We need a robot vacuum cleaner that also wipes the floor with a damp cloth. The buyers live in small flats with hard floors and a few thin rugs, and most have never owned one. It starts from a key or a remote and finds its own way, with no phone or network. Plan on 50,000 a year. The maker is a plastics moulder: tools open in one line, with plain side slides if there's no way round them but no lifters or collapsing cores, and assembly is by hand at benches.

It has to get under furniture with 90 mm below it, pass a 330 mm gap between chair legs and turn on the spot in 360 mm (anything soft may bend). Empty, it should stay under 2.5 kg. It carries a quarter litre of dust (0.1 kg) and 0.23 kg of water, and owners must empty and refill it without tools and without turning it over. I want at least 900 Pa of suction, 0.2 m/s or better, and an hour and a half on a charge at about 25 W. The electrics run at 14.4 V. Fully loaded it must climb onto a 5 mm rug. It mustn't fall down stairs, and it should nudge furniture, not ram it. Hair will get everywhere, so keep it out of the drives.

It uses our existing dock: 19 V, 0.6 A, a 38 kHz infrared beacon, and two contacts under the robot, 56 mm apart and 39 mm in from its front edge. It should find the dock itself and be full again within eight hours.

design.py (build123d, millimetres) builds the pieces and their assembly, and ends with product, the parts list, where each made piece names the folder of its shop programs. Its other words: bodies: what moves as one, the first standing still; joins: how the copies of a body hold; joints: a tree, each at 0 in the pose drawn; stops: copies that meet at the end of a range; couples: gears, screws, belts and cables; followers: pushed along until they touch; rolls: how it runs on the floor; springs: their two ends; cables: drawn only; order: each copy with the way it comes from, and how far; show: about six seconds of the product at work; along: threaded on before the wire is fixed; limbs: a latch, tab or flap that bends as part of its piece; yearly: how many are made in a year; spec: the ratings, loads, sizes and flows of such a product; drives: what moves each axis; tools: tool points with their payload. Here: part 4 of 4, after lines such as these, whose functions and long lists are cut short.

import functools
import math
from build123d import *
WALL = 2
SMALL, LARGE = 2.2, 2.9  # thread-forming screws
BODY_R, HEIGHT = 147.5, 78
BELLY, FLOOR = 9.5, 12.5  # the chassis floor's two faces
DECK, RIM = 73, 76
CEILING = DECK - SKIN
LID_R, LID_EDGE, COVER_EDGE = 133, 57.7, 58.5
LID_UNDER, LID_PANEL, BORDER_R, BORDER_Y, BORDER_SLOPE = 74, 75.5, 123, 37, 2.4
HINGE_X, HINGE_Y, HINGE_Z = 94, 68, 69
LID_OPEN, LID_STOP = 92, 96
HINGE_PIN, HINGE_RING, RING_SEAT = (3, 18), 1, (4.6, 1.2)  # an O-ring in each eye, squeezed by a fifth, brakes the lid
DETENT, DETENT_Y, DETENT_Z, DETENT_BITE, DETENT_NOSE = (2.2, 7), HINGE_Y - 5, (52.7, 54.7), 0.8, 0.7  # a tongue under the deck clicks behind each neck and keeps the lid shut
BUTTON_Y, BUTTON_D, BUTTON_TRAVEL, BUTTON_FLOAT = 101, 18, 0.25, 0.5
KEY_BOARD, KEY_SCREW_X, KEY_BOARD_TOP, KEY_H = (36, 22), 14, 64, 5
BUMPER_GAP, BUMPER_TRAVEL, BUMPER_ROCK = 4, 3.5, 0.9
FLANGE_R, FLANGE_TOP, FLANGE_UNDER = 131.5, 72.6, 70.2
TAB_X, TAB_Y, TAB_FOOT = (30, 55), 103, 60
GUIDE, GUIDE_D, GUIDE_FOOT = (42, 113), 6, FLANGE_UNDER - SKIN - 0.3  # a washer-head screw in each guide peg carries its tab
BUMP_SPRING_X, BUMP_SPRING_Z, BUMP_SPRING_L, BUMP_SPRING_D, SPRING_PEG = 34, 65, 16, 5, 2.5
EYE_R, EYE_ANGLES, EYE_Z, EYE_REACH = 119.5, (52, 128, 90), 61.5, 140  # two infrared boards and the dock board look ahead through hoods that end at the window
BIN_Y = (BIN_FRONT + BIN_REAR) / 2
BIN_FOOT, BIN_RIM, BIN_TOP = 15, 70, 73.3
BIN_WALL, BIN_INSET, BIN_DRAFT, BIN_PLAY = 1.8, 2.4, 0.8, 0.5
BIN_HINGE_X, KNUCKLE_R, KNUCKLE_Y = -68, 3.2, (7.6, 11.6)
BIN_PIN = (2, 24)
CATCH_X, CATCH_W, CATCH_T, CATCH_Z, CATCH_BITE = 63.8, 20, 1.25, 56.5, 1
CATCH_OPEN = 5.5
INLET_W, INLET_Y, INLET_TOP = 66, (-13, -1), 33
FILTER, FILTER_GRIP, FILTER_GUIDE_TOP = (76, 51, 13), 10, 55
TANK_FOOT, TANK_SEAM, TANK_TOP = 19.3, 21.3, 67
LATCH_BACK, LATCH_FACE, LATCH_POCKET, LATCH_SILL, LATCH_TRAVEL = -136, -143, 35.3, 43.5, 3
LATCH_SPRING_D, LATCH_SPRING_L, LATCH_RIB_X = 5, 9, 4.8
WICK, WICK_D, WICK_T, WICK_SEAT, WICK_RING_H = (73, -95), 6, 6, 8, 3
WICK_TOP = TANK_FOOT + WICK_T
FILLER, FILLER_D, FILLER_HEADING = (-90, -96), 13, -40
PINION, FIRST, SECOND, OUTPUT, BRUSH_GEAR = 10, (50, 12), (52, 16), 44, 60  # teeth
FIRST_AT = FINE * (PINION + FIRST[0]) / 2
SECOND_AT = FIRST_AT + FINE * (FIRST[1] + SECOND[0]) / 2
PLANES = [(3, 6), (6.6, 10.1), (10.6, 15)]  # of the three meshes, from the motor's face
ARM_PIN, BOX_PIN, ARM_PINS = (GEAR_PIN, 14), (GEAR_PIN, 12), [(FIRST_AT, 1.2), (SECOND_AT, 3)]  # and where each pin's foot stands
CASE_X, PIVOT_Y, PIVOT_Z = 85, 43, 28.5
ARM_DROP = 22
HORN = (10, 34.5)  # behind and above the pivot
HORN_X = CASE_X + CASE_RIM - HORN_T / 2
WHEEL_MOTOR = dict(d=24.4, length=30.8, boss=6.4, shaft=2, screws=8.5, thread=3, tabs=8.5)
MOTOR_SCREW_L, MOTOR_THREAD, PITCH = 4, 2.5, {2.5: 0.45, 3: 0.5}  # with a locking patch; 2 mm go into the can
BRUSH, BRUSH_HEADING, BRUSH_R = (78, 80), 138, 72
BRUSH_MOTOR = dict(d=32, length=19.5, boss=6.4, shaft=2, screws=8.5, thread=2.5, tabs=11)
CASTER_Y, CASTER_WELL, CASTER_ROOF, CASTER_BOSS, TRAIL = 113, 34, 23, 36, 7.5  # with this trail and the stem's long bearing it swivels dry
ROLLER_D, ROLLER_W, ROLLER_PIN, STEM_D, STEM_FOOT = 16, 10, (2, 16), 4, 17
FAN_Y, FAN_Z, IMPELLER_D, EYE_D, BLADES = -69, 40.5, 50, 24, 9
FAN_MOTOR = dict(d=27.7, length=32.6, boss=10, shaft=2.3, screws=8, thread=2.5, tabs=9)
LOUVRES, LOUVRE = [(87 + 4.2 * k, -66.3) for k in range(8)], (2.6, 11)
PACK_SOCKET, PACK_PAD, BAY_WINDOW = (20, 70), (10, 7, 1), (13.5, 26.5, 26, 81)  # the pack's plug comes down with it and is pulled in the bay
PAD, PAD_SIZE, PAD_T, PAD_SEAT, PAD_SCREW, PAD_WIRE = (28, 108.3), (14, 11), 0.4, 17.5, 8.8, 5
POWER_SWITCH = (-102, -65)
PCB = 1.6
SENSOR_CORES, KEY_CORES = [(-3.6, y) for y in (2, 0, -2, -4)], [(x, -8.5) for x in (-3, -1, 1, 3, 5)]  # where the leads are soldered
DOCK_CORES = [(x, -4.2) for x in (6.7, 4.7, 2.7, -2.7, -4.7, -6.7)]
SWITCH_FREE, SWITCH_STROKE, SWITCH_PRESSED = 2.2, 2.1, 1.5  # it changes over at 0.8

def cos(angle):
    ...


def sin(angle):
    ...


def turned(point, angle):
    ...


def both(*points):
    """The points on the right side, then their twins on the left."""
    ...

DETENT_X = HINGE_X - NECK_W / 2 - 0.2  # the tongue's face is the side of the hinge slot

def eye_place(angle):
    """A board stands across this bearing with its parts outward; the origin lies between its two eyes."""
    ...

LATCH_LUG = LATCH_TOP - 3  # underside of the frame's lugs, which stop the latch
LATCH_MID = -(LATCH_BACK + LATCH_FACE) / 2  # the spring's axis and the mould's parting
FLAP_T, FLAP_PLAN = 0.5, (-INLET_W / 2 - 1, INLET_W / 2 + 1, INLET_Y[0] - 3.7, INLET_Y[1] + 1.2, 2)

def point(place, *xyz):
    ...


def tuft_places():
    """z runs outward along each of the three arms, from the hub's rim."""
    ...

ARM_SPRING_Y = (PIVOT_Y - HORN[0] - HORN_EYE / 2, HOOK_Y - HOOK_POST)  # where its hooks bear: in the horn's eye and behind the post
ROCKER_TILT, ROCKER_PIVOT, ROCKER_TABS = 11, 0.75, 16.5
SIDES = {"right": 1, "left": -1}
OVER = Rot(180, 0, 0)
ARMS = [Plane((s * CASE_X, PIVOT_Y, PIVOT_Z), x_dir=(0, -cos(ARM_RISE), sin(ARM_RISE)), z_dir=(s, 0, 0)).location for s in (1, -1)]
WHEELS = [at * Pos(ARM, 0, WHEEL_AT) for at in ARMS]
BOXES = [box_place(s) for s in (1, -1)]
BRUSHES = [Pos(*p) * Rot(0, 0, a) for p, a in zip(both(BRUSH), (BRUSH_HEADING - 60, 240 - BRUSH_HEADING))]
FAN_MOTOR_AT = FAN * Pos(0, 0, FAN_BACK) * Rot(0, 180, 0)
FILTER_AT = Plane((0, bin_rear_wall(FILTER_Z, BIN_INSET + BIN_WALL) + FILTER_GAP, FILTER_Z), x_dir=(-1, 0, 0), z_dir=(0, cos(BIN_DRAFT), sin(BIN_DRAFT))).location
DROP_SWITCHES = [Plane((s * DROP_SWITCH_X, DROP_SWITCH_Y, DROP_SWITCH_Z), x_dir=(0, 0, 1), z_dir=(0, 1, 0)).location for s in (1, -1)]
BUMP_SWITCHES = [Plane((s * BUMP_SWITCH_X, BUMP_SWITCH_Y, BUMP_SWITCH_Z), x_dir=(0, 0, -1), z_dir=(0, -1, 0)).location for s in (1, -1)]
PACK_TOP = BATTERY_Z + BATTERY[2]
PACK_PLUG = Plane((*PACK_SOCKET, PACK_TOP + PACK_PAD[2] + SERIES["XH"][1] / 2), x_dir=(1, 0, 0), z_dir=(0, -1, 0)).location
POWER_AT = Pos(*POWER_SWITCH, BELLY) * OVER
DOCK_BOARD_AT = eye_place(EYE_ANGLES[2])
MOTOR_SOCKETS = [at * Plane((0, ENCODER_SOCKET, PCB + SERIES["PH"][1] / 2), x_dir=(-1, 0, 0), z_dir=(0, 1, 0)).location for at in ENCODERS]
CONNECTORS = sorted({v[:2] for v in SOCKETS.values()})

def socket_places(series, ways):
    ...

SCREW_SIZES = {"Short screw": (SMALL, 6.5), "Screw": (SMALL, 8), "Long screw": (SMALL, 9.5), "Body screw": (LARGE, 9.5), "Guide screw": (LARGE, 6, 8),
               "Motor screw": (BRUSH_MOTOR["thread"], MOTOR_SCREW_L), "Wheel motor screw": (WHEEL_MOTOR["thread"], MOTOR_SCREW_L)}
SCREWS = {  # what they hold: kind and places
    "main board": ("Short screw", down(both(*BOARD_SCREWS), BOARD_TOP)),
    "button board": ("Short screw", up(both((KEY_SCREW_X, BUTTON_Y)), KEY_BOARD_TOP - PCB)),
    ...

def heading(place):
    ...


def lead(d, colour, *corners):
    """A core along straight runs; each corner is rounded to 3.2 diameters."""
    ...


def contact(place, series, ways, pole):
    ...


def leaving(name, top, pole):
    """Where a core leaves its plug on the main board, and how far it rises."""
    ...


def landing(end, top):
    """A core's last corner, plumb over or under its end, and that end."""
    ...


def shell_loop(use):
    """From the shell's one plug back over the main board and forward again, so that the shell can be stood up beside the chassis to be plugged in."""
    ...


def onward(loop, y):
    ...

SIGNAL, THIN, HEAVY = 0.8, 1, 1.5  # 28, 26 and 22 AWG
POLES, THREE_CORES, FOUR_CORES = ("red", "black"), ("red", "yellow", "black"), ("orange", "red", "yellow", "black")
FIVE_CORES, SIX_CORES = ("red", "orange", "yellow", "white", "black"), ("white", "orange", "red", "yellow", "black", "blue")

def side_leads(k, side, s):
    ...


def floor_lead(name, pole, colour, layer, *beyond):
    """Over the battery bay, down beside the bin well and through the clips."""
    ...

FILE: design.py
def other_leads():
    leads = []
    for pole, (colour, (x, y)) in enumerate(zip(FIVE_CORES, KEY_CORES)):
        leads.append(lead(SIGNAL, colour, *onward(shell_loop(("button", pole)), BUTTON_Y + y), (x, BUTTON_Y + y, KEY_BOARD_TOP - PCB)))
    for pole, (colour, core) in enumerate(zip(SIX_CORES, DOCK_CORES)):
        leads.append(lead(SIGNAL, colour, *onward(shell_loop(("dock", pole)), 104), point(DOCK_BOARD_AT, *core, -5), point(DOCK_BOARD_AT, *core)))
    for pole, colour in enumerate(THREE_CORES):
        x, y, z = contact(PACK_PLUG, "XH", 3, pole)
        leads += [lead(HEAVY, colour, *leaving("battery", 56, pole), (x, 30.5, 56), (x, 30.5, z), (x, y, z)),
                  lead(HEAVY, colour, (x, PACK_SOCKET[1], z), (x, PACK_SOCKET[1] + 3, z), (x, PACK_SOCKET[1] + 8, PACK_TOP))]
    for pole, (s, colour) in enumerate(zip((-1, 1), POLES)):
        first, over = leaving("dock", 51.5, pole), CASTER_ROOF + WALL + 3
        tab, level = point(FAN_MOTOR_AT, s * FAN_MOTOR["tabs"], -0.9, -FAN_MOTOR["length"] - 2), 21 + 2 * pole
        leads += [
            lead(THIN, colour, *first, (first[1][0], 115, 51.5), (first[1][0], 115, over), *[(-8, 121, over), (12, 121, over)] * pole, *landing((s * PAD[0] + PAD_WIRE, PAD[1] - PAD_SCREW, PAD_SEAT + PAD_T), over)),
            floor_lead("switch", 3 * pole, colour, pole, (-82, POWER_SWITCH[1], 34 + 2 * pole), *landing(point(POWER_AT, 5 * (1 - pole), 0, -ROCKER_TABS), 34 + 2 * pole)),
            floor_lead("fan", pole, colour, 2 + pole, (-52, -68, level), (-52, -96, level), (-24, tab[1], level), *landing(tab, level))]
    return leads


# Rails: PACK 14.4 V (12 to 16.8), 1.8 A running and 2.2 A while the fan runs up, before the other drives start, from the battery through the 3 A fuse F1 and the power switch to all drivers;
#   stopping the robot by that switch cuts every drive. DOCK 19 V 0.6 A from the charging pads to the charger U6, which holds 0.58 A and then 16.8 V by itself, whether the switch is on or off.
#   3.3 V 0.3 A from the converter U2, which either of them feeds: a flat pack is charged too. The controller U1 reads the pack's voltage, charge current and thermistor.
# Wheel motors: DRV8870 bridges U4 and U5, held to 0.33 A, with the Hall sensors' 3.3 V and pulses in one five-core loop to each arm.
# Brush motors: MOSFETs Q5 and Q6 with flyback diodes and a shunt, 0.5 A stalled, two 26 AWG cores each. Fan: MOSFET Q4 with a shunt, 1.3 A and cut at 2 A, two 22 AWG cores.
#   These MOSFETs can't reverse a motor: red goes to the right brush motor's plus tab and to the left one's minus tab. Seen from above the right brush turns anticlockwise, the left clockwise.
# Six infrared boards (pulsed LED supply, steady 3.3 V, signal, ground): four 28 AWG cores each; U1 takes the dark reading off the lit one.
# The dock board has the same four, and one for each of its two beacon receivers; the button board (key, lamp, remote receiver) five.
# Two drop and two bumper switches: two cores each to pulled-up inputs of U1; they open at a drop or a knock, as a broken lead does.
# All 23 cores from the shell end in one plug. Battery: plus, thermistor and minus in 22 AWG.
cables = [*side_leads(0, "right", 1), *side_leads(1, "left", -1), *other_leads()]

# ================================================================ the product
X, Y, Z = (1, 0, 0), (0, 1, 0), (0, 0, 1)
LEFTWARD, BACK, BELOW = (-1, 0, 0), (0, -1, 0), (0, 0, -1)
BLACK, GREY, SMOKED, WHITE = "#202020 plastic", "#55575a plastic", "#1c182c clear", "white plastic"


def made(folder, material="ABS", finish=BLACK, **more):
    return {"folder": folder, "material": material, "finish": finish, **more}


def unit(name, material, finish, grams, **more):
    return {"bought": name, "material": material, "finish": finish, "grams": grams, **more}


def motor_pieces(name, sold_as, motor, grams):
    holes = [{"male": False, "d": motor["thread"], "pitch": PITCH[motor["thread"]], "from": [0, y, 0], "to": [0, y, -MOTOR_THREAD]} for y in (motor["screws"], -motor["screws"])]
    return {name: unit(sold_as, "steel", "zinc steel", grams, threads=holes), f"{name} shaft": unit(sold_as, "steel", "steel", 1)}


def named(piece, *numbers):
    return [f"{piece}-{n}" for n in numbers]


def screws_of(use):
    kind, places = SCREWS[use]
    before = sum(len(SCREWS[other][1]) for other in list(SCREWS)[:list(SCREWS).index(use)] if SCREWS[other][0] == kind)
    return named(kind, *range(before + 1, before + len(places) + 1))


def connectors(part):
    return [f"{series}{ways} {part}-{k + 1}" for series, ways in CONNECTORS for k in range(len(socket_places(series, ways)))]


def put(names, way=None, travel=30, **more):
    return {"put": [names] if isinstance(names, str) else names, **({"from": way, "travel": travel} if way else {}), **more}


def group(name, *steps):
    return {"group": name, "steps": list(steps)}


def hinge(name, on, at, axis, **more):
    return {"name": name, "type": "hinge", "on": on, "moves": name, "at": at, "axis": axis, **more}


def slide(name, on, at, axis, travel, **more):
    return {"name": name, "type": "slide", "on": on, "moves": name, "at": at, "axis": axis, "range": travel, **more}


MICROSWITCH = "sealed long-stroke microswitch, D2HW size, pin plunger, 0.75 N, 1 A 24 V, solder pins"
ROCKER = "snap-in mini rocker switch KCD11, 1-pole, 3 A"
TACT = "tactile switch 6 x 6 x 5, surface mount, 1.6 N"
pieces = {
    "Chassis": made("chassis"), "Upper shell": made("shell"), "Front cover": made("front_cover"), "Lid": made("lid"), "Button": made("button", "PC", "clear"),
    "Bumper": made("bumper"), "Bumper strip": made("bumper_strip"), "Bumper window": made("window", "PC", "#1a1420 plastic"),
    "Bin": made("bin", "PC", "#6a6874 clear"), "Bin cover": made("bin_cover", "ABS", "#6a6874 clear"), "Bin gasket": made("bin_gasket", "foam", "black foam"),
    "Bin label": made("bin_label", "PET", WHITE, flexible=True), "Inlet flap": made("flap", "rubber EPDM", "grey rubber", flexible=True),
    "Filter frame": made("filter_frame"), "Filter seal": made("filter_seal", "foam", "dark grey foam"), "Filter mesh": made("mesh", "fabric", "grey fabric"),
    "Fine filter": unit("pleated HEPA filter cartridge 72.5 x 37.5 x 11.5 with pull tab", "filter paper", "white paper", 7),
    "Tank": made("tank", "ABS", SMOKED), "Tank floor": made("tank_floor", "ABS", "#1a1824 plastic"), "Latch frame": made("latch_frame", "ABS", SMOKED),
    "Latch": made("latch", "acetal (POM)", "#1c2024 plastic"), "Fill plug": made("plug", "silicone", "grey rubber"),
    "Wick": made("wick", "felt", "dark grey felt"), "Wick ring": made("wick_ring", "silicone", "grey rubber"), "Tank label": made("tank_label", "PET", WHITE, flexible=True),
    "Air valve": unit("duckbill air valve 3.2 x 6, opens at 800 Pa", "silicone", "grey rubber", 0.03),
    "Mop plate": made("mop_plate"), "Mop cloth": made("cloth", "fabric", "#7fb0dc fabric"), "Spreader": made("spreader", "felt", "grey felt"),
    "Feeder": unit("polyester fibre rod 6 x 15", "felt", "grey felt", 0.1),
    "Hook tape": unit("hook-and-loop tape 74 x 14", "PA6", "black fabric", 0.45), "Loop tape": unit("hook-and-loop tape 74 x 14", "PA6", "white fabric", 0.35),
    "Right gear case": made("gear_case_right"), "Left gear case": made("gear_case_left"), "Gear cover": made("gear_cover"),
    "First gear": made("first_gear", "acetal (POM)", WHITE), "Second gear": made("second_gear", "PA6", "#e8dfc0 plastic"), "Output gear": made("output_gear", "acetal (POM)", WHITE),
    "Axle": made("axle", "cold-heading steel C10C", "zinc steel"), "Wheel": made("wheel", "ABS", GREY), "Tyre": made("tyre", "TPE", "black rubber"),
    "Right wheel hood": made("hood_right"), "Left wheel hood": made("hood_left"),
    "Brush gearbox": made("brush_box", "acetal (POM)"), "Brush gearbox plate": made("brush_plate", "acetal (POM)"), "Brush gear": made("brush_gear", "PA6", "#e8dfc0 plastic"),
    "Felt washer": made("felt_washer", "felt", "grey felt"), "Brush hub": made("brush_hub", "PA6", GREY),
    "Bristle tuft": unit("nylon bristle tuft 2.4 x 63, fused at its root", "PA6", "black plastic", 0.3),
    "Caster fork": made("caster_fork", "acetal (POM)"), "Caster roller": made("caster_roller", "PA6", WHITE), "Caster stem": made("caster_stem", "cold-heading steel C10C", "zinc steel"),
    "Fan scroll": made("fan_scroll", "ABS", GREY), "Fan back": made("fan_back", "ABS", GREY), "Impeller": made("impeller", "ABS", WHITE), "Impeller shroud": made("impeller_shroud", "ABS", WHITE),
    "Fan mount": made("fan_mount", "rubber EPDM", "black rubber"), "Fan seal": made("fan_seal", "foam", "dark grey foam"),
    "Nozzle": made("nozzle", "ABS", GREY), "Nozzle seal": made("nozzle_seal", "foam", "dark grey foam"), "Scraper": made("scraper", "rubber NBR", "grey rubber"), "Scraper strip": made("scraper_strip"),
    "Battery door": made("battery_door"), "Charging pad": made("charging_pad", "brass C260", "nickel"),
    "Arm spring": made("arm_spring", "spring steel", "steel"), "Bumper spring": made("bumper_spring", "spring steel", "steel"), "Latch spring": made("latch_spring", "stainless steel 304", "stainless steel"),
    "Main board": made("main_board", "FR4", "green"), "Button board": made("button_board", "FR4", "green"),
    "Dock board": made("dock_board", "FR4", "green"), "Eye hood": made("eye_hood"), "Infrared board": made("sensor_board", "FR4", "green"), "Encoder board": made("encoder_board", "FR4", "green"),
    **motor_pieces("Wheel motor", "small brushed DC motor 370 with tail shaft, 12 V 3 W, 5600 rpm", WHEEL_MOTOR, 51),
    **motor_pieces("Brush motor", "small brushed DC motor 500, 12 V 1 W, 5200 rpm", BRUSH_MOTOR, 45),
    **motor_pieces("Fan motor", "small brushed DC motor 365, vented, with knurled shaft, 14.4 V 18 W, 19000 rpm", FAN_MOTOR, 56),
    "Pinion": unit("brass motor pinion, module 0.5, 10 teeth, bore 2", "brass", "brass", 0.7),
    "Encoder magnet": unit("ferrite encoder magnet disc 14 x 2.5, 8 poles", "ferrite", "dark grey", 1.5),
    "Bush": unit("sintered bronze bush 4 x 8 x 4", "sintered bronze SINT-A50, oil-soaked", "bronze, brass-coloured", 1),
    "Battery": unit("lithium-ion battery pack, 4 x 18650, 14.4 V 3500 mAh, with protection board and thermistor", "lithium-ion", "#2a6fc0 plastic", 210),
    "Socket pad": unit("double-sided foam tape 10 x 7 x 1", "foam", "black foam", 0.02), "Battery socket": unit("XH wire-to-wire receptacle, 3 ways", "pa66", WHITE, 0.4),
    "Microswitch": unit(MICROSWITCH, "pbt", "black plastic", 0.7), "Microswitch plunger": unit(MICROSWITCH, "pbt", "red plastic", 0.01),
    "Power switch": unit(ROCKER, "pa66", "black plastic", 1.4), "Power rocker": unit(ROCKER, "pa66", "red plastic", 0.5),
    "Key switch": unit(TACT, "pa6", "black plastic", 0.25), "Key plunger": unit(TACT, "pom", "grey plastic", 0.03),
    **{f"{series}{ways} socket": unit(f"JST {series} header, {ways} ways, upright", "pa66", WHITE, 0.1 * ways) for series, ways in CONNECTORS},
    "Motor socket": unit("JST PH header, 5 ways, side entry", "pa66", WHITE, 0.5),
    **{f"{series}{ways} plug": unit(f"JST {series} plug with crimp contacts, {ways} ways", "pa66", WHITE, 0.1 * ways) for series, ways in CONNECTORS},
    **{name: {"bought": f"ISO2338 {d}x{length}"} for name, (d, length) in {"Gear pin": ARM_PIN, "Brush gear pin": BOX_PIN}.items()},
    **{name: unit(f"knurled hinge pin {d} x {length}", "stainless steel 304", "stainless steel", d * d * length / 160)
       for name, (d, length) in {"Lid pin": HINGE_PIN, "Bin pin": BIN_PIN, "Roller pin": ROLLER_PIN}.items()},
    **{name: {"bought": f"ORING {HINGE_PIN[0]}x{HINGE_RING}"} for name in ("Hinge ring", "Caster ring")},
    "Guide screw": unit("washer-head tapping screw 2.9 x 6, washer 8", "steel", "zinc steel", 0.7, threads=[{"male": True, "d": LARGE, "pitch": -1.1, "from": [0, 0, 0], "to": [0, 0, -6]}]),
    **{name: {"bought": f"ISO7045 M{size[0]}x{size[1]}" if size[0] in PITCH else f"TAPPING {size[0]}x{size[1]}"} for name, size in SCREW_SIZES.items() if len(size) == 2}}

bodies = {
    "frame": ["Chassis-1"], "lid": ["Lid-1"], "button": ["Button-1"], "key": ["Key plunger-1"], "power": ["Power rocker-1"],
    "bumper": ["Bumper-1", "Bumper strip-1", "Bumper window-1", *screws_of("bumper")],
    "bin": ["Bin-1", "Inlet flap-1"], "filter": ["Filter frame-1", "Filter mesh-1"], "fine filter": ["Fine filter-1", "Filter seal-1"],
    "bin cover": ["Bin cover-1", "Bin pin-1", "Bin gasket-1", "Bin label-1"],
    "tank": ["Tank-1", "Tank floor-1", "Latch frame-1", "Latch spring-1", "Fill plug-1", "Air valve-1", "Tank label-1", *named("Wick", 1, 2), *named("Wick ring", 1, 2)], "latch": ["Latch-1"],
    "caster": ["Caster fork-1", "Caster stem-1", "Caster ring-1", "Roller pin-1"], "roller": ["Caster roller-1"],
    "fan": ["Impeller-1", "Impeller shroud-1", "Fan motor shaft-1"]}
FORWARD_BOARDS = [*named("Infrared board", 5, 6), "Dock board-1"]
joins = [
    *[[pin, "Front cover-1", "press"] for pin in named("Lid pin", 1, 2)], ["Bumper window-1", "Bumper-1", "glue"],
    ["Bin pin-1", "Bin cover-1", "press"], ["Bin gasket-1", "Bin cover-1", "glue"], ["Bin label-1", "Bin cover-1", "glue"], ["Inlet flap-1", "Bin-1", "glue"],
    ["Filter mesh-1", "Filter frame-1", "glue"], ["Filter seal-1", "Fine filter-1", "glue"],
    ["Tank floor-1", "Tank-1", "weld"], ["Latch frame-1", "Tank-1", "weld"], ["Fill plug-1", "Tank-1", "press"], ["Air valve-1", "Fill plug-1", "press"], ["Tank label-1", "Tank-1", "glue"],
    *[[tape, "Mop plate-1", "glue"] for tape in named("Hook tape", 1, 2, 3)], *[[tape, "Mop cloth-1", "sew"] for tape in named("Loop tape", 1, 2, 3)], ["Spreader-1", "Mop plate-1", "glue"],
    ["Mop plate-1", "Chassis-1", "snap"], ["Caster stem-1", "Caster fork-1", "press"], ["Roller pin-1", "Caster fork-1", "press"],
    ["Impeller-1", "Fan motor shaft-1", "press"], ["Impeller shroud-1", "Impeller-1", "weld"], ["Fan seal-1", "Fan scroll-1", "glue"],
    ["Fan mount-1", "Fan scroll-1", "press"], ["Fan mount-2", "Fan back-1", "press"], ["Nozzle seal-1", "Nozzle-1", "glue"],
    ["Power switch-1", "Chassis-1", "snap"], ["Key switch-1", "Button board-1", "solder"],
    ["Socket pad-1", "Battery-1", "glue"], ["Battery socket-1", "Socket pad-1", "glue"], ["XH3 plug-2", "Battery socket-1", "press"],
    *[[board, "Upper shell-1", "snap"] for board in FORWARD_BOARDS], *[[f"Eye hood-{k + 1}", board, "glue"] for k, board in enumerate(FORWARD_BOARDS)],
    *[[header, "Main board-1", "solder"] for header in connectors("socket")], *[[plug, header, "press"] for plug, header in zip(connectors("plug"), connectors("socket"))]]
LID_CLOSED = LID_OPEN + math.degrees((LID_UNDER - DECK) / (LID_R + HINGE_Y))
joints = [
    hinge("lid", "frame", (0, HINGE_Y, HINGE_Z), X, range=[LID_OPEN - LID_STOP, LID_CLOSED], holds_by=["Hinge ring-1", "Lid-1"]),
    slide("button", "frame", (0, BUTTON_Y, HEIGHT), BELOW, [-BUTTON_FLOAT, BUTTON_TRAVEL], holds_by="hand"),
    slide("key", "frame", (0, BUTTON_Y, KEY_BOARD_TOP + KEY_H), BELOW, [0, BUTTON_TRAVEL]),
    hinge("power", "frame", point(POWER_AT, 0, 0, ROCKER_PIVOT), Y, range=[0, 2 * ROCKER_TILT], holds_by=["Power switch-1", "Power rocker-1"]),
    {"name": "bumper", "type": "turn-slide", "on": "frame", "moves": "bumper", "at": (0, GUIDE[1], FLANGE_UNDER), "axis": BACK, "about": Z,
     "range": {"slide": [0, BUMPER_TRAVEL], "turn": [-BUMPER_ROCK, BUMPER_ROCK]}, "after": {"bumper.slide": GUIDE[0] * sin(BUMPER_ROCK)}},
    slide("bin", "frame", (0, BIN_Y, BIN_RIM), Z, [0, 65], comes_out=True),
    hinge("bin cover", "bin", (BIN_HINGE_X, BIN_Y, BIN_RIM), BACK, range=[0, 212], after={"bin": 65, "catch": CATCH_OPEN}, holds_by="hand"),
    slide("filter", "bin", point(FILTER_AT, 0, 0), (0, -sin(BIN_DRAFT), cos(BIN_DRAFT)), [0, 55], comes_out=True, holds_by=["Filter seal-1", "Bin-1"],
          after={"bin": 65, "catch": CATCH_OPEN, "bin cover": 110}),
    slide("fine filter", "filter", point(FILTER_AT, 0, -FILTER_GRIP / 2), heading(FILTER_AT * OVER), [0, 15], comes_out=True,
          after={"bin": 65, "catch": CATCH_OPEN, "bin cover": 110, "filter": 55}),
    slide("tank", "frame", (0, -110, TANK_FOOT), BACK, [0, 80], comes_out=True, after={"latch": LATCH_TRAVEL}),
    slide("latch", "tank", (0, -LATCH_MID, LATCH_LUG), BELOW, [0, LATCH_TRAVEL]),
    hinge("caster", "frame", (0, CASTER_Y, CASTER_ROOF), Z), hinge("roller", "caster", (0, CASTER_Y - TRAIL, ROLLER_D / 2), LEFTWARD),
    hinge("fan", "frame", (0, FAN_Y, FAN_Z), Y)]
stops = [
    {"joint": "lid", "at": LID_OPEN - LID_STOP, "between": ["Lid-1", "Front cover-1"]}, {"joint": "lid", "at": LID_CLOSED, "between": ["Lid-1", "Upper shell-1"]},
    *[{"joint": "bumper.slide", "at": at, "between": ["Bumper-1", "Upper shell-1"]} for at in (0, BUMPER_TRAVEL)],
    *[{"joint": "latch", "at": at, "between": ["Latch-1", "Latch frame-1"]} for at in (0, LATCH_TRAVEL)],
    {"joint": "bin", "at": 0, "between": ["Bin-1", "Chassis-1"]}, {"joint": "tank", "at": 0, "between": ["Tank-1", "Upper shell-1"]},
    {"joint": "filter", "at": 0, "between": ["Filter frame-1", "Bin-1"]}, {"joint": "fine filter", "at": 0, "between": ["Fine filter-1", "Filter frame-1"]},
    {"joint": "button", "at": -BUTTON_FLOAT, "between": ["Button-1", "Front cover-1"]}, {"joint": "button", "at": BUTTON_TRAVEL, "between": ["Button-1", "Key plunger-1"]}]
springs = [{"copy": "Latch spring-1", "from": ["tank", (0, -LATCH_MID, LATCH_POCKET)], "to": ["latch", (0, -LATCH_MID, LATCH_POCKET + LATCH_SPRING_L)]}]
followers = [{"joint": "key", "between": ["Key plunger-1", "Button-1"], "toward": -1}]
couples, modules, detents = [], [], []
drives = [{"joint": "fan", "by": ["Fan motor-1", "Fan motor shaft-1"], "rated": 0.008, "peak": 0.014, "speed": 16000 * 6}]  # run up by PWM at 2 A

for k, (side, s) in enumerate(SIDES.items()):
    n, arm, box, out, inward = k + 1, ARMS[k], BOXES[k], (s, 0, 0), (-s, 0, 0)
    case, hood, plug = f"{side.title()} gear case-1", f"{side.title()} wheel hood-1", f"PH5 plug-{len(socket_places('PH', 5)) + n}"
    pins, bushes, tufts = named("Gear pin", 2 * n - 1, 2 * n), named("Bush", 2 * n - 1, 2 * n), named("Bristle tuft", 3 * n - 2, 3 * n - 1, 3 * n)
    bodies |= {
        f"{side} arm": [case, f"Gear cover-{n}", f"Wheel motor-{n}", f"Encoder board-{n}", f"Motor socket-{n}", plug, *pins, *bushes, *screws_of(f"{side} arm"), *screws_of(f"{side} wheel motor")],
        f"{side} wheel": [f"Wheel-{n}", f"Tyre-{n}", f"Axle-{n}", f"Output gear-{n}"],
        f"{side} second gear": [f"Second gear-{n}"], f"{side} first gear": [f"First gear-{n}"],
        f"{side} wheel rotor": [f"Wheel motor shaft-{n}", f"Pinion-{n}", f"Encoder magnet-{n}"],
        f"{side} brush": [f"Brush hub-{n}", f"Brush gear-{n}", f"Felt washer-{n}", *tufts, *screws_of(f"{side} brush")],
        f"{side} brush idler": [f"First gear-{n + 2}"], f"{side} brush rotor": [f"Brush motor shaft-{n}", f"Pinion-{n + 2}"],
        f"{side} drop switch": [f"Microswitch plunger-{n}"], f"{side} bump switch": [f"Microswitch plunger-{n + 2}"]}
    joins += [
        *[[pin, case, "press"] for pin in pins], [bushes[0], case, "press"], [bushes[1], f"Gear cover-{n}", "press"],
        [f"Output gear-{n}", f"Axle-{n}", "press"], [f"Wheel-{n}", f"Axle-{n}", "press"], [f"Tyre-{n}", f"Wheel-{n}", "overmould"],
        [f"Pinion-{n}", f"Wheel motor shaft-{n}", "press"], [f"Encoder magnet-{n}", f"Wheel motor shaft-{n}", "glue"], [f"Encoder board-{n}", f"Wheel motor-{n}", "solder"],
        [f"Motor socket-{n}", f"Encoder board-{n}", "solder"], [plug, f"Motor socket-{n}", "press"],
        [f"Pinion-{n + 2}", f"Brush motor shaft-{n}", "press"], [f"Brush gear pin-{n}", f"Brush gearbox-{n}", "press"], *[[f"Brush hub-{n}", tuft, "overmould"] for tuft in tufts],
        [f"Microswitch-{n + 2}", "Upper shell-1", "snap"], [f"Wick ring-{n}", "Tank floor-1", "press"], [f"Wick-{n}", f"Wick ring-{n}", "press"], [f"Feeder-{n}", "Mop plate-1", "press"]]
    joints += [
        hinge(f"{side} arm", "frame", point(arm, 0, 0), X, range=[0, ARM_DROP], lifted=True),
        hinge(f"{side} wheel", f"{side} arm", point(WHEELS[k], 0, 0), LEFTWARD),
        hinge(f"{side} second gear", f"{side} arm", point(arm, SECOND_AT, 0, PLANES[1][1]), LEFTWARD),
        hinge(f"{side} first gear", f"{side} arm", point(arm, FIRST_AT, 0, PLANES[0][1]), LEFTWARD),
        hinge(f"{side} wheel rotor", f"{side} arm", point(arm, 0, 0), LEFTWARD),
        hinge(f"{side} brush", "frame", (s * BRUSH[0], BRUSH[1], FLOOR), (0, 0, s)),
        hinge(f"{side} brush idler", "frame", point(box, FIRST_AT, 0, PLANES[0][1]), (0, 0, s)),
        hinge(f"{side} brush rotor", "frame", point(box, 0, 0), (0, 0, s)),
        slide(f"{side} drop switch", "frame", point(DROP_SWITCHES[k], 0, 0), BACK, [0, SWITCH_STROKE]),
        slide(f"{side} bump switch", "frame", point(BUMP_SWITCHES[k], 0, 0), Y, [-SWITCH_PRESSED, SWITCH_STROKE - SWITCH_PRESSED])]
    stops += [{"joint": f"{side} arm", "at": 0, "between": [case, hood]}, {"joint": f"{side} arm", "at": ARM_DROP, "between": [case, "Chassis-1"]}]
    couples += [
        {"follows": f"{side} second gear", "drive": f"{side} wheel", "ratio": -OUTPUT / SECOND[1], "between": [f"Second gear-{n}", f"Output gear-{n}"]},
        {"follows": f"{side} first gear", "drive": f"{side} second gear", "ratio": -SECOND[0] / FIRST[1], "between": [f"First gear-{n}", f"Second gear-{n}"]},
        {"follows": f"{side} wheel rotor", "drive": f"{side} first gear", "ratio": -FIRST[0] / PINION, "between": [f"Pinion-{n}", f"First gear-{n}"]},
        {"follows": f"{side} brush idler", "drive": f"{side} brush", "ratio": -BRUSH_GEAR / FIRST[1], "between": [f"First gear-{n + 2}", f"Brush gear-{n}"]},
        {"follows": f"{side} brush rotor", "drive": f"{side} brush idler", "ratio": -FIRST[0] / PINION, "between": [f"Pinion-{n + 2}", f"First gear-{n + 2}"]}]
    followers += [{"joint": f"{side} drop switch", "between": [f"Microswitch plunger-{n}", case], "toward": -1},
                  {"joint": f"{side} bump switch", "between": [f"Microswitch plunger-{n + 2}", "Bumper-1"], "toward": -1},
                  {"joint": f"{side} detent", "between": [f"{side} detent", "Lid-1"], "toward": -1}]
    inner, outer = sorted((s * (DETENT_X - DETENT[0] - 0.6), s * (DETENT_X + 3)))
    detents.append({"name": f"{side} detent", "of": "Upper shell-1", "box": [[inner, DETENT_Y - DETENT[1] - 1, DETENT_Z[0] - 1], [outer, DETENT_Y + DETENT_NOSE + 0.5, CEILING - 1]],
                    "at": [s * (DETENT_X - DETENT[0] / 2), DETENT_Y - DETENT[1] / 2, CEILING - 1], "axis": (0, s, 0), "range": [0, 4]})
    springs += [
        {"copy": f"Arm spring-{n}", "from": ["frame", (s * HORN_X, ARM_SPRING_Y[1], PIVOT_Z + HORN[1])], "to": [f"{side} arm", (s * HORN_X, ARM_SPRING_Y[0], PIVOT_Z + HORN[1])]},
        {"copy": f"Bumper spring-{n}", "from": ["frame", (s * BUMP_SPRING_X, TAB_Y - BUMP_SPRING_L, BUMP_SPRING_Z)], "to": ["bumper", (s * BUMP_SPRING_X, TAB_Y, BUMP_SPRING_Z)]}]
    # Wheel: 3 mN m x 59.6 x 0.8 rated, held to 0.3 N m by the bridge's current limit. Brush: 1.1 mN m x 25 x 0.8.
    drives += [{"joint": f"{side} wheel", "by": [f"Wheel motor-{n}", f"Wheel motor shaft-{n}"], "rated": 0.14, "peak": 0.3, "speed": 80 * 6},
               {"joint": f"{side} brush", "by": [f"Brush motor-{n}", f"Brush motor shaft-{n}"], "rated": 0.02, "peak": 0.08, "speed": 170 * 6}]
    modules += [
        group(f"{side} axle", put(f"Axle-{n}"), put(f"Output gear-{n}", out)),
        group(f"{side} encoder", put(f"Encoder board-{n}"), put(f"Motor socket-{n}", inward), put(plug, heading(MOTOR_SOCKETS[k]))),
        group(f"{side} gear cover", put(f"Gear cover-{n}"), put(bushes[1], inward)),
        group(f"{side} wheel", put(f"Wheel-{n}"), put(f"Tyre-{n}", in_place="poured")),  # it is injected over the wheel
        group(f"{side} arm", put(case), put([*pins, bushes[0]], out), put([f"Wheel motor-{n}", f"Wheel motor shaft-{n}"], inward), put(screws_of(f"{side} wheel motor"), out),
              put(f"Pinion-{n}", out), put(f"@{side} encoder", inward), put(f"Encoder magnet-{n}", inward), put(f"First gear-{n}", out), put(f"Second gear-{n}", out),
              put(f"@{side} axle", out), put(f"@{side} gear cover", out), put(screws_of(f"{side} arm"), out), put(f"@{side} wheel", out)),
        group(f"{side} brush drive", put(f"Brush gearbox-{n}"), put(f"Brush gear pin-{n}", BELOW), put([f"Brush motor-{n}", f"Brush motor shaft-{n}"], Z),
              put(screws_of(f"{side} brush motor"), BELOW), put(f"Pinion-{n + 2}", BELOW), put(f"First gear-{n + 2}", BELOW), put(f"Brush gear-{n}", BELOW), put(f"Brush gearbox plate-{n}", BELOW),
              put(screws_of(f"{side} brush box"), BELOW)),
        # The hub is moulded round the tufts, which lie in its mould first
        group(f"{side} brush", put(f"Brush hub-{n}"), *[put(tuft, heading(BRUSHES[k] * at)) for tuft, at in zip(tufts, tuft_places())])]

order = [
    *modules,
    group("caster", put("Caster fork-1"), put("Caster stem-1", BELOW, 40), put("Caster roller-1", BELOW), put("Roller pin-1", X)),
    group("impeller", put("Impeller-1"), put("Impeller shroud-1", Y)),
    group("fan", put(["Fan motor-1", "Fan motor shaft-1"]), put("Fan back-1", Y), put("Fan mount-2", BACK, 45), put(screws_of("fan motor"), Y), put("@impeller", Y), put("Fan scroll-1", Y),
          put(screws_of("fan"), BACK, 50), put("Fan mount-1", Y), put("Fan seal-1", Y)),
    group("main board", put("Main board-1"), put(connectors("socket"), Z)),
    group("button board", put("Button board-1"), put(["Key switch-1", "Key plunger-1"], Z)),
    group("leaf", put("Lid-1"), put("Hinge ring-1", X), put("Hinge ring-2", LEFTWARD)),
    group("lid", put("Front cover-1"), put("@leaf", path=[(0, 0, -0.3), (0, -12, 0), (0, -30, 0)]), put("Lid pin-1", X), put("Lid pin-2", LEFTWARD)),
    group("bumper", put("Bumper-1"), put("Bumper window-1", Y), put("Bumper strip-1", BELOW, 60), put(screws_of("bumper"), BELOW, 60)),
    *[group(f"eye {k + 1}", put(board), put(f"Eye hood-{k + 1}", heading(eye_place(angle)))) for k, (board, angle) in enumerate(zip(FORWARD_BOARDS, EYE_ANGLES))],
    group("top", put("Upper shell-1"), put("@button board", BELOW, 70), put(screws_of("button board"), BELOW, 70), put("Button-1", Z), put("@lid", Z), put(screws_of("front cover"), BELOW, 70),
          put("@bumper", path=[(0, 0, -17), (0, 70, 0)]), put(screws_of("guides"), BELOW, 70),
          *[put(f"@eye {k + 1}", path=[(0, 0, -20), (*turned((-10, 0), angle), 0), (0, 0, -50)]) for k, angle in enumerate(EYE_ANGLES)],
          put(["Microswitch-3", "Microswitch plunger-3"], BELOW, 70), put(["Microswitch-4", "Microswitch plunger-4"], BELOW, 70), put(named("Bumper spring", 1, 2), BELOW, 70)),
    group("battery", put("Battery-1"), put("Socket pad-1", Z), put("Battery socket-1", Z), put("XH3 plug-2", BACK)),
    group("fine filter", put("Fine filter-1"), put("Filter seal-1", BACK)),
    group("filter", put("Filter frame-1"), put("Filter mesh-1", Y), put("@fine filter", heading(FILTER_AT * OVER))),
    group("bin cover", put("Bin cover-1"), put("Bin gasket-1", BELOW), put("Bin label-1", Z)),
    group("bin", put("Bin-1"), put("Inlet flap-1", Z, 50), put("@filter", Z, 60), put("@bin cover", Z), put("Bin pin-1", Y, 60)),
    group("tank", put("Tank-1"), put("Tank floor-1", BELOW), put(named("Wick ring", 1, 2), BELOW), put(named("Wick", 1, 2), BELOW), put("Latch spring-1", Z), put("Latch-1", Z),
          put("Latch frame-1", BACK), put("Fill plug-1", Z), put("Air valve-1", Z), put("Tank label-1", BACK)),
    group("mop", put("Mop plate-1"), put("Spreader-1", BELOW), put(named("Feeder", 1, 2), Z), *[put([f"Hook tape-{n}", f"Loop tape-{n}"], BELOW) for n in (1, 2, 3)], put("Mop cloth-1", BELOW)),
    put("Chassis-1"), put(named("Charging pad", 1, 2), Z, 60), put(screws_of("pads"), Z, 60), put(named("Infrared board", 1, 2, 3, 4), Z, 60), put(screws_of("cliff boards"), Z, 60),
    put(["Power switch-1", "Power rocker-1"], BELOW), put("@caster", BELOW), put("Caster ring-1", Z, 60),
    put("Nozzle-1", BELOW), put(screws_of("nozzle"), BELOW), put("Nozzle seal-1", Z, 60), put("Scraper-1", BELOW), put("Scraper strip-1", BELOW), put(screws_of("scraper"), BELOW),
    put("@right arm", Z, 70), put("@left arm", Z, 70), put(["Right wheel hood-1", "Left wheel hood-1"], Z, 50), put(screws_of("hoods"), Z, 50), put(named("Arm spring", 1, 2), Z),
    put(["Microswitch-1", "Microswitch plunger-1"], Z), put(["Microswitch-2", "Microswitch plunger-2"], Z),
    put("@right brush drive", Z, 70), put("@left brush drive", Z, 70), put(screws_of("brush drives"), Z, 60),
    put("@main board", Z, 40), put(screws_of("main board"), Z, 40), put("@battery", BELOW, 40), put("Battery door-1", BELOW), put(screws_of("door"), BELOW),
    put("@fan", Z, 60), put(connectors("plug"), Z),  # the shell's one plug goes in while the shell stands on edge behind the board
    # In use the tank slides in from behind, and its latch ducks under the shell
    put("@tank", Z, 60), put("@top", Z, 70), put(screws_of("shell"), BELOW, 70), put(named("Felt washer", 1, 2), BELOW), put("@right brush", BELOW), put("@left brush", BELOW),
    put(screws_of("right brush") + screws_of("left brush"), BELOW), put("@mop", BELOW), put("@bin", Z, 70)]

RUN = 500

product = {
    "name": "Robot vacuum and mop", "yearly": 50000, "pieces": pieces, "bodies": bodies, "joins": joins, "joints": joints, "stops": stops, "couples": couples,
    "tools": [{"on": "Bin-1", "at": (0, BIN_Y, INLET_TOP), "payload_kg": 0.1}, {"on": "Tank-1", "at": (0, -115, LATCH_SILL), "payload_kg": 0.23}],
    "followers": followers, "springs": springs, "drives": drives, "cables": cables, "order": order,
    "limbs": [{"name": "catch", "of": "Bin cover-1", "box": [[CATCH_X - 0.3, BIN_Y - CATCH_W, CATCH_Z - 5], [CATCH_X + 3.5, BIN_Y + CATCH_W, BIN_TOP - 2]],
               "at": [CATCH_X + CATCH_T / 2, BIN_Y, BIN_TOP - 2], "axis": BACK, "range": [0, CATCH_OPEN]},
              {"name": "flap", "of": "Inlet flap-1", "box": [[FLAP_PLAN[0] - 1, INLET_Y[0] + 3.2, INLET_TOP - 1], [FLAP_PLAN[1] + 1, FLAP_PLAN[3] + 1, INLET_TOP + 2]],
               "at": [0, INLET_Y[0] + 3.2, INLET_TOP + FLAP_T], "axis": X, "range": [0, 70]}, *detents],
    "rolls": {"along": Y, "wheels": [["right wheel", "Tyre-1"], ["left wheel", "Tyre-2"], ["roller", "Caster roller-1"]]},
    "show": [{"move": {"latch": LATCH_TRAVEL}, "seconds": 0.2}, {"move": {"tank": 50, "bin": 65}, "seconds": 0.7}, {"move": {"tank": 0, "bin": 0}, "seconds": 0.7}, {"move": {"latch": 0}, "seconds": 0.2},
             {"move": {"lid": LID_CLOSED}, "seconds": 1}, {"move": {"button": BUTTON_TRAVEL}, "seconds": 0.1}, {"move": {"button": 0}, "seconds": 0.1},
             {"move": {"roll": RUN, "right brush": 2040, "left brush": 2040, "fan": 7200}, "seconds": 2, "steady": True}, {"move": {"bumper.slide": BUMPER_TRAVEL}, "seconds": 0.1},
             {"move": {"roll": RUN - 240, "bumper.slide": 0, "caster": 180, "right brush": 3060, "left brush": 3060, "fan": 10800}, "seconds": 1, "steady": True}],
    "spec": {"size": [2 * BODY_R, None, None], "grams": 2200,
             "volts": 14.4, "watts": 25, "run_hours": 1.5,
             "flows": [  # air from the floor to the filter, and from behind it to the louvres; water from the filler to each wick
                 {"of": "air", "in": (0, sum(INLET_Y) / 2, BELLY), "out": point(FILTER_AT, 0, 0, FILTER[2] + 2), "open": {"flap": 70}, "bore": 5},
                 {"of": "air", "in": point(FILTER_AT, 0, 0, 1), "out": (*LOUVRES[3], BELLY + 1), "bore": 1.5},
                 *[{"of": "water", "in": (*FILLER, TANK_TOP - 8), "out": (*p, WICK_TOP + 0.7), "bore": 1.5} for p in both(WICK)]]}}
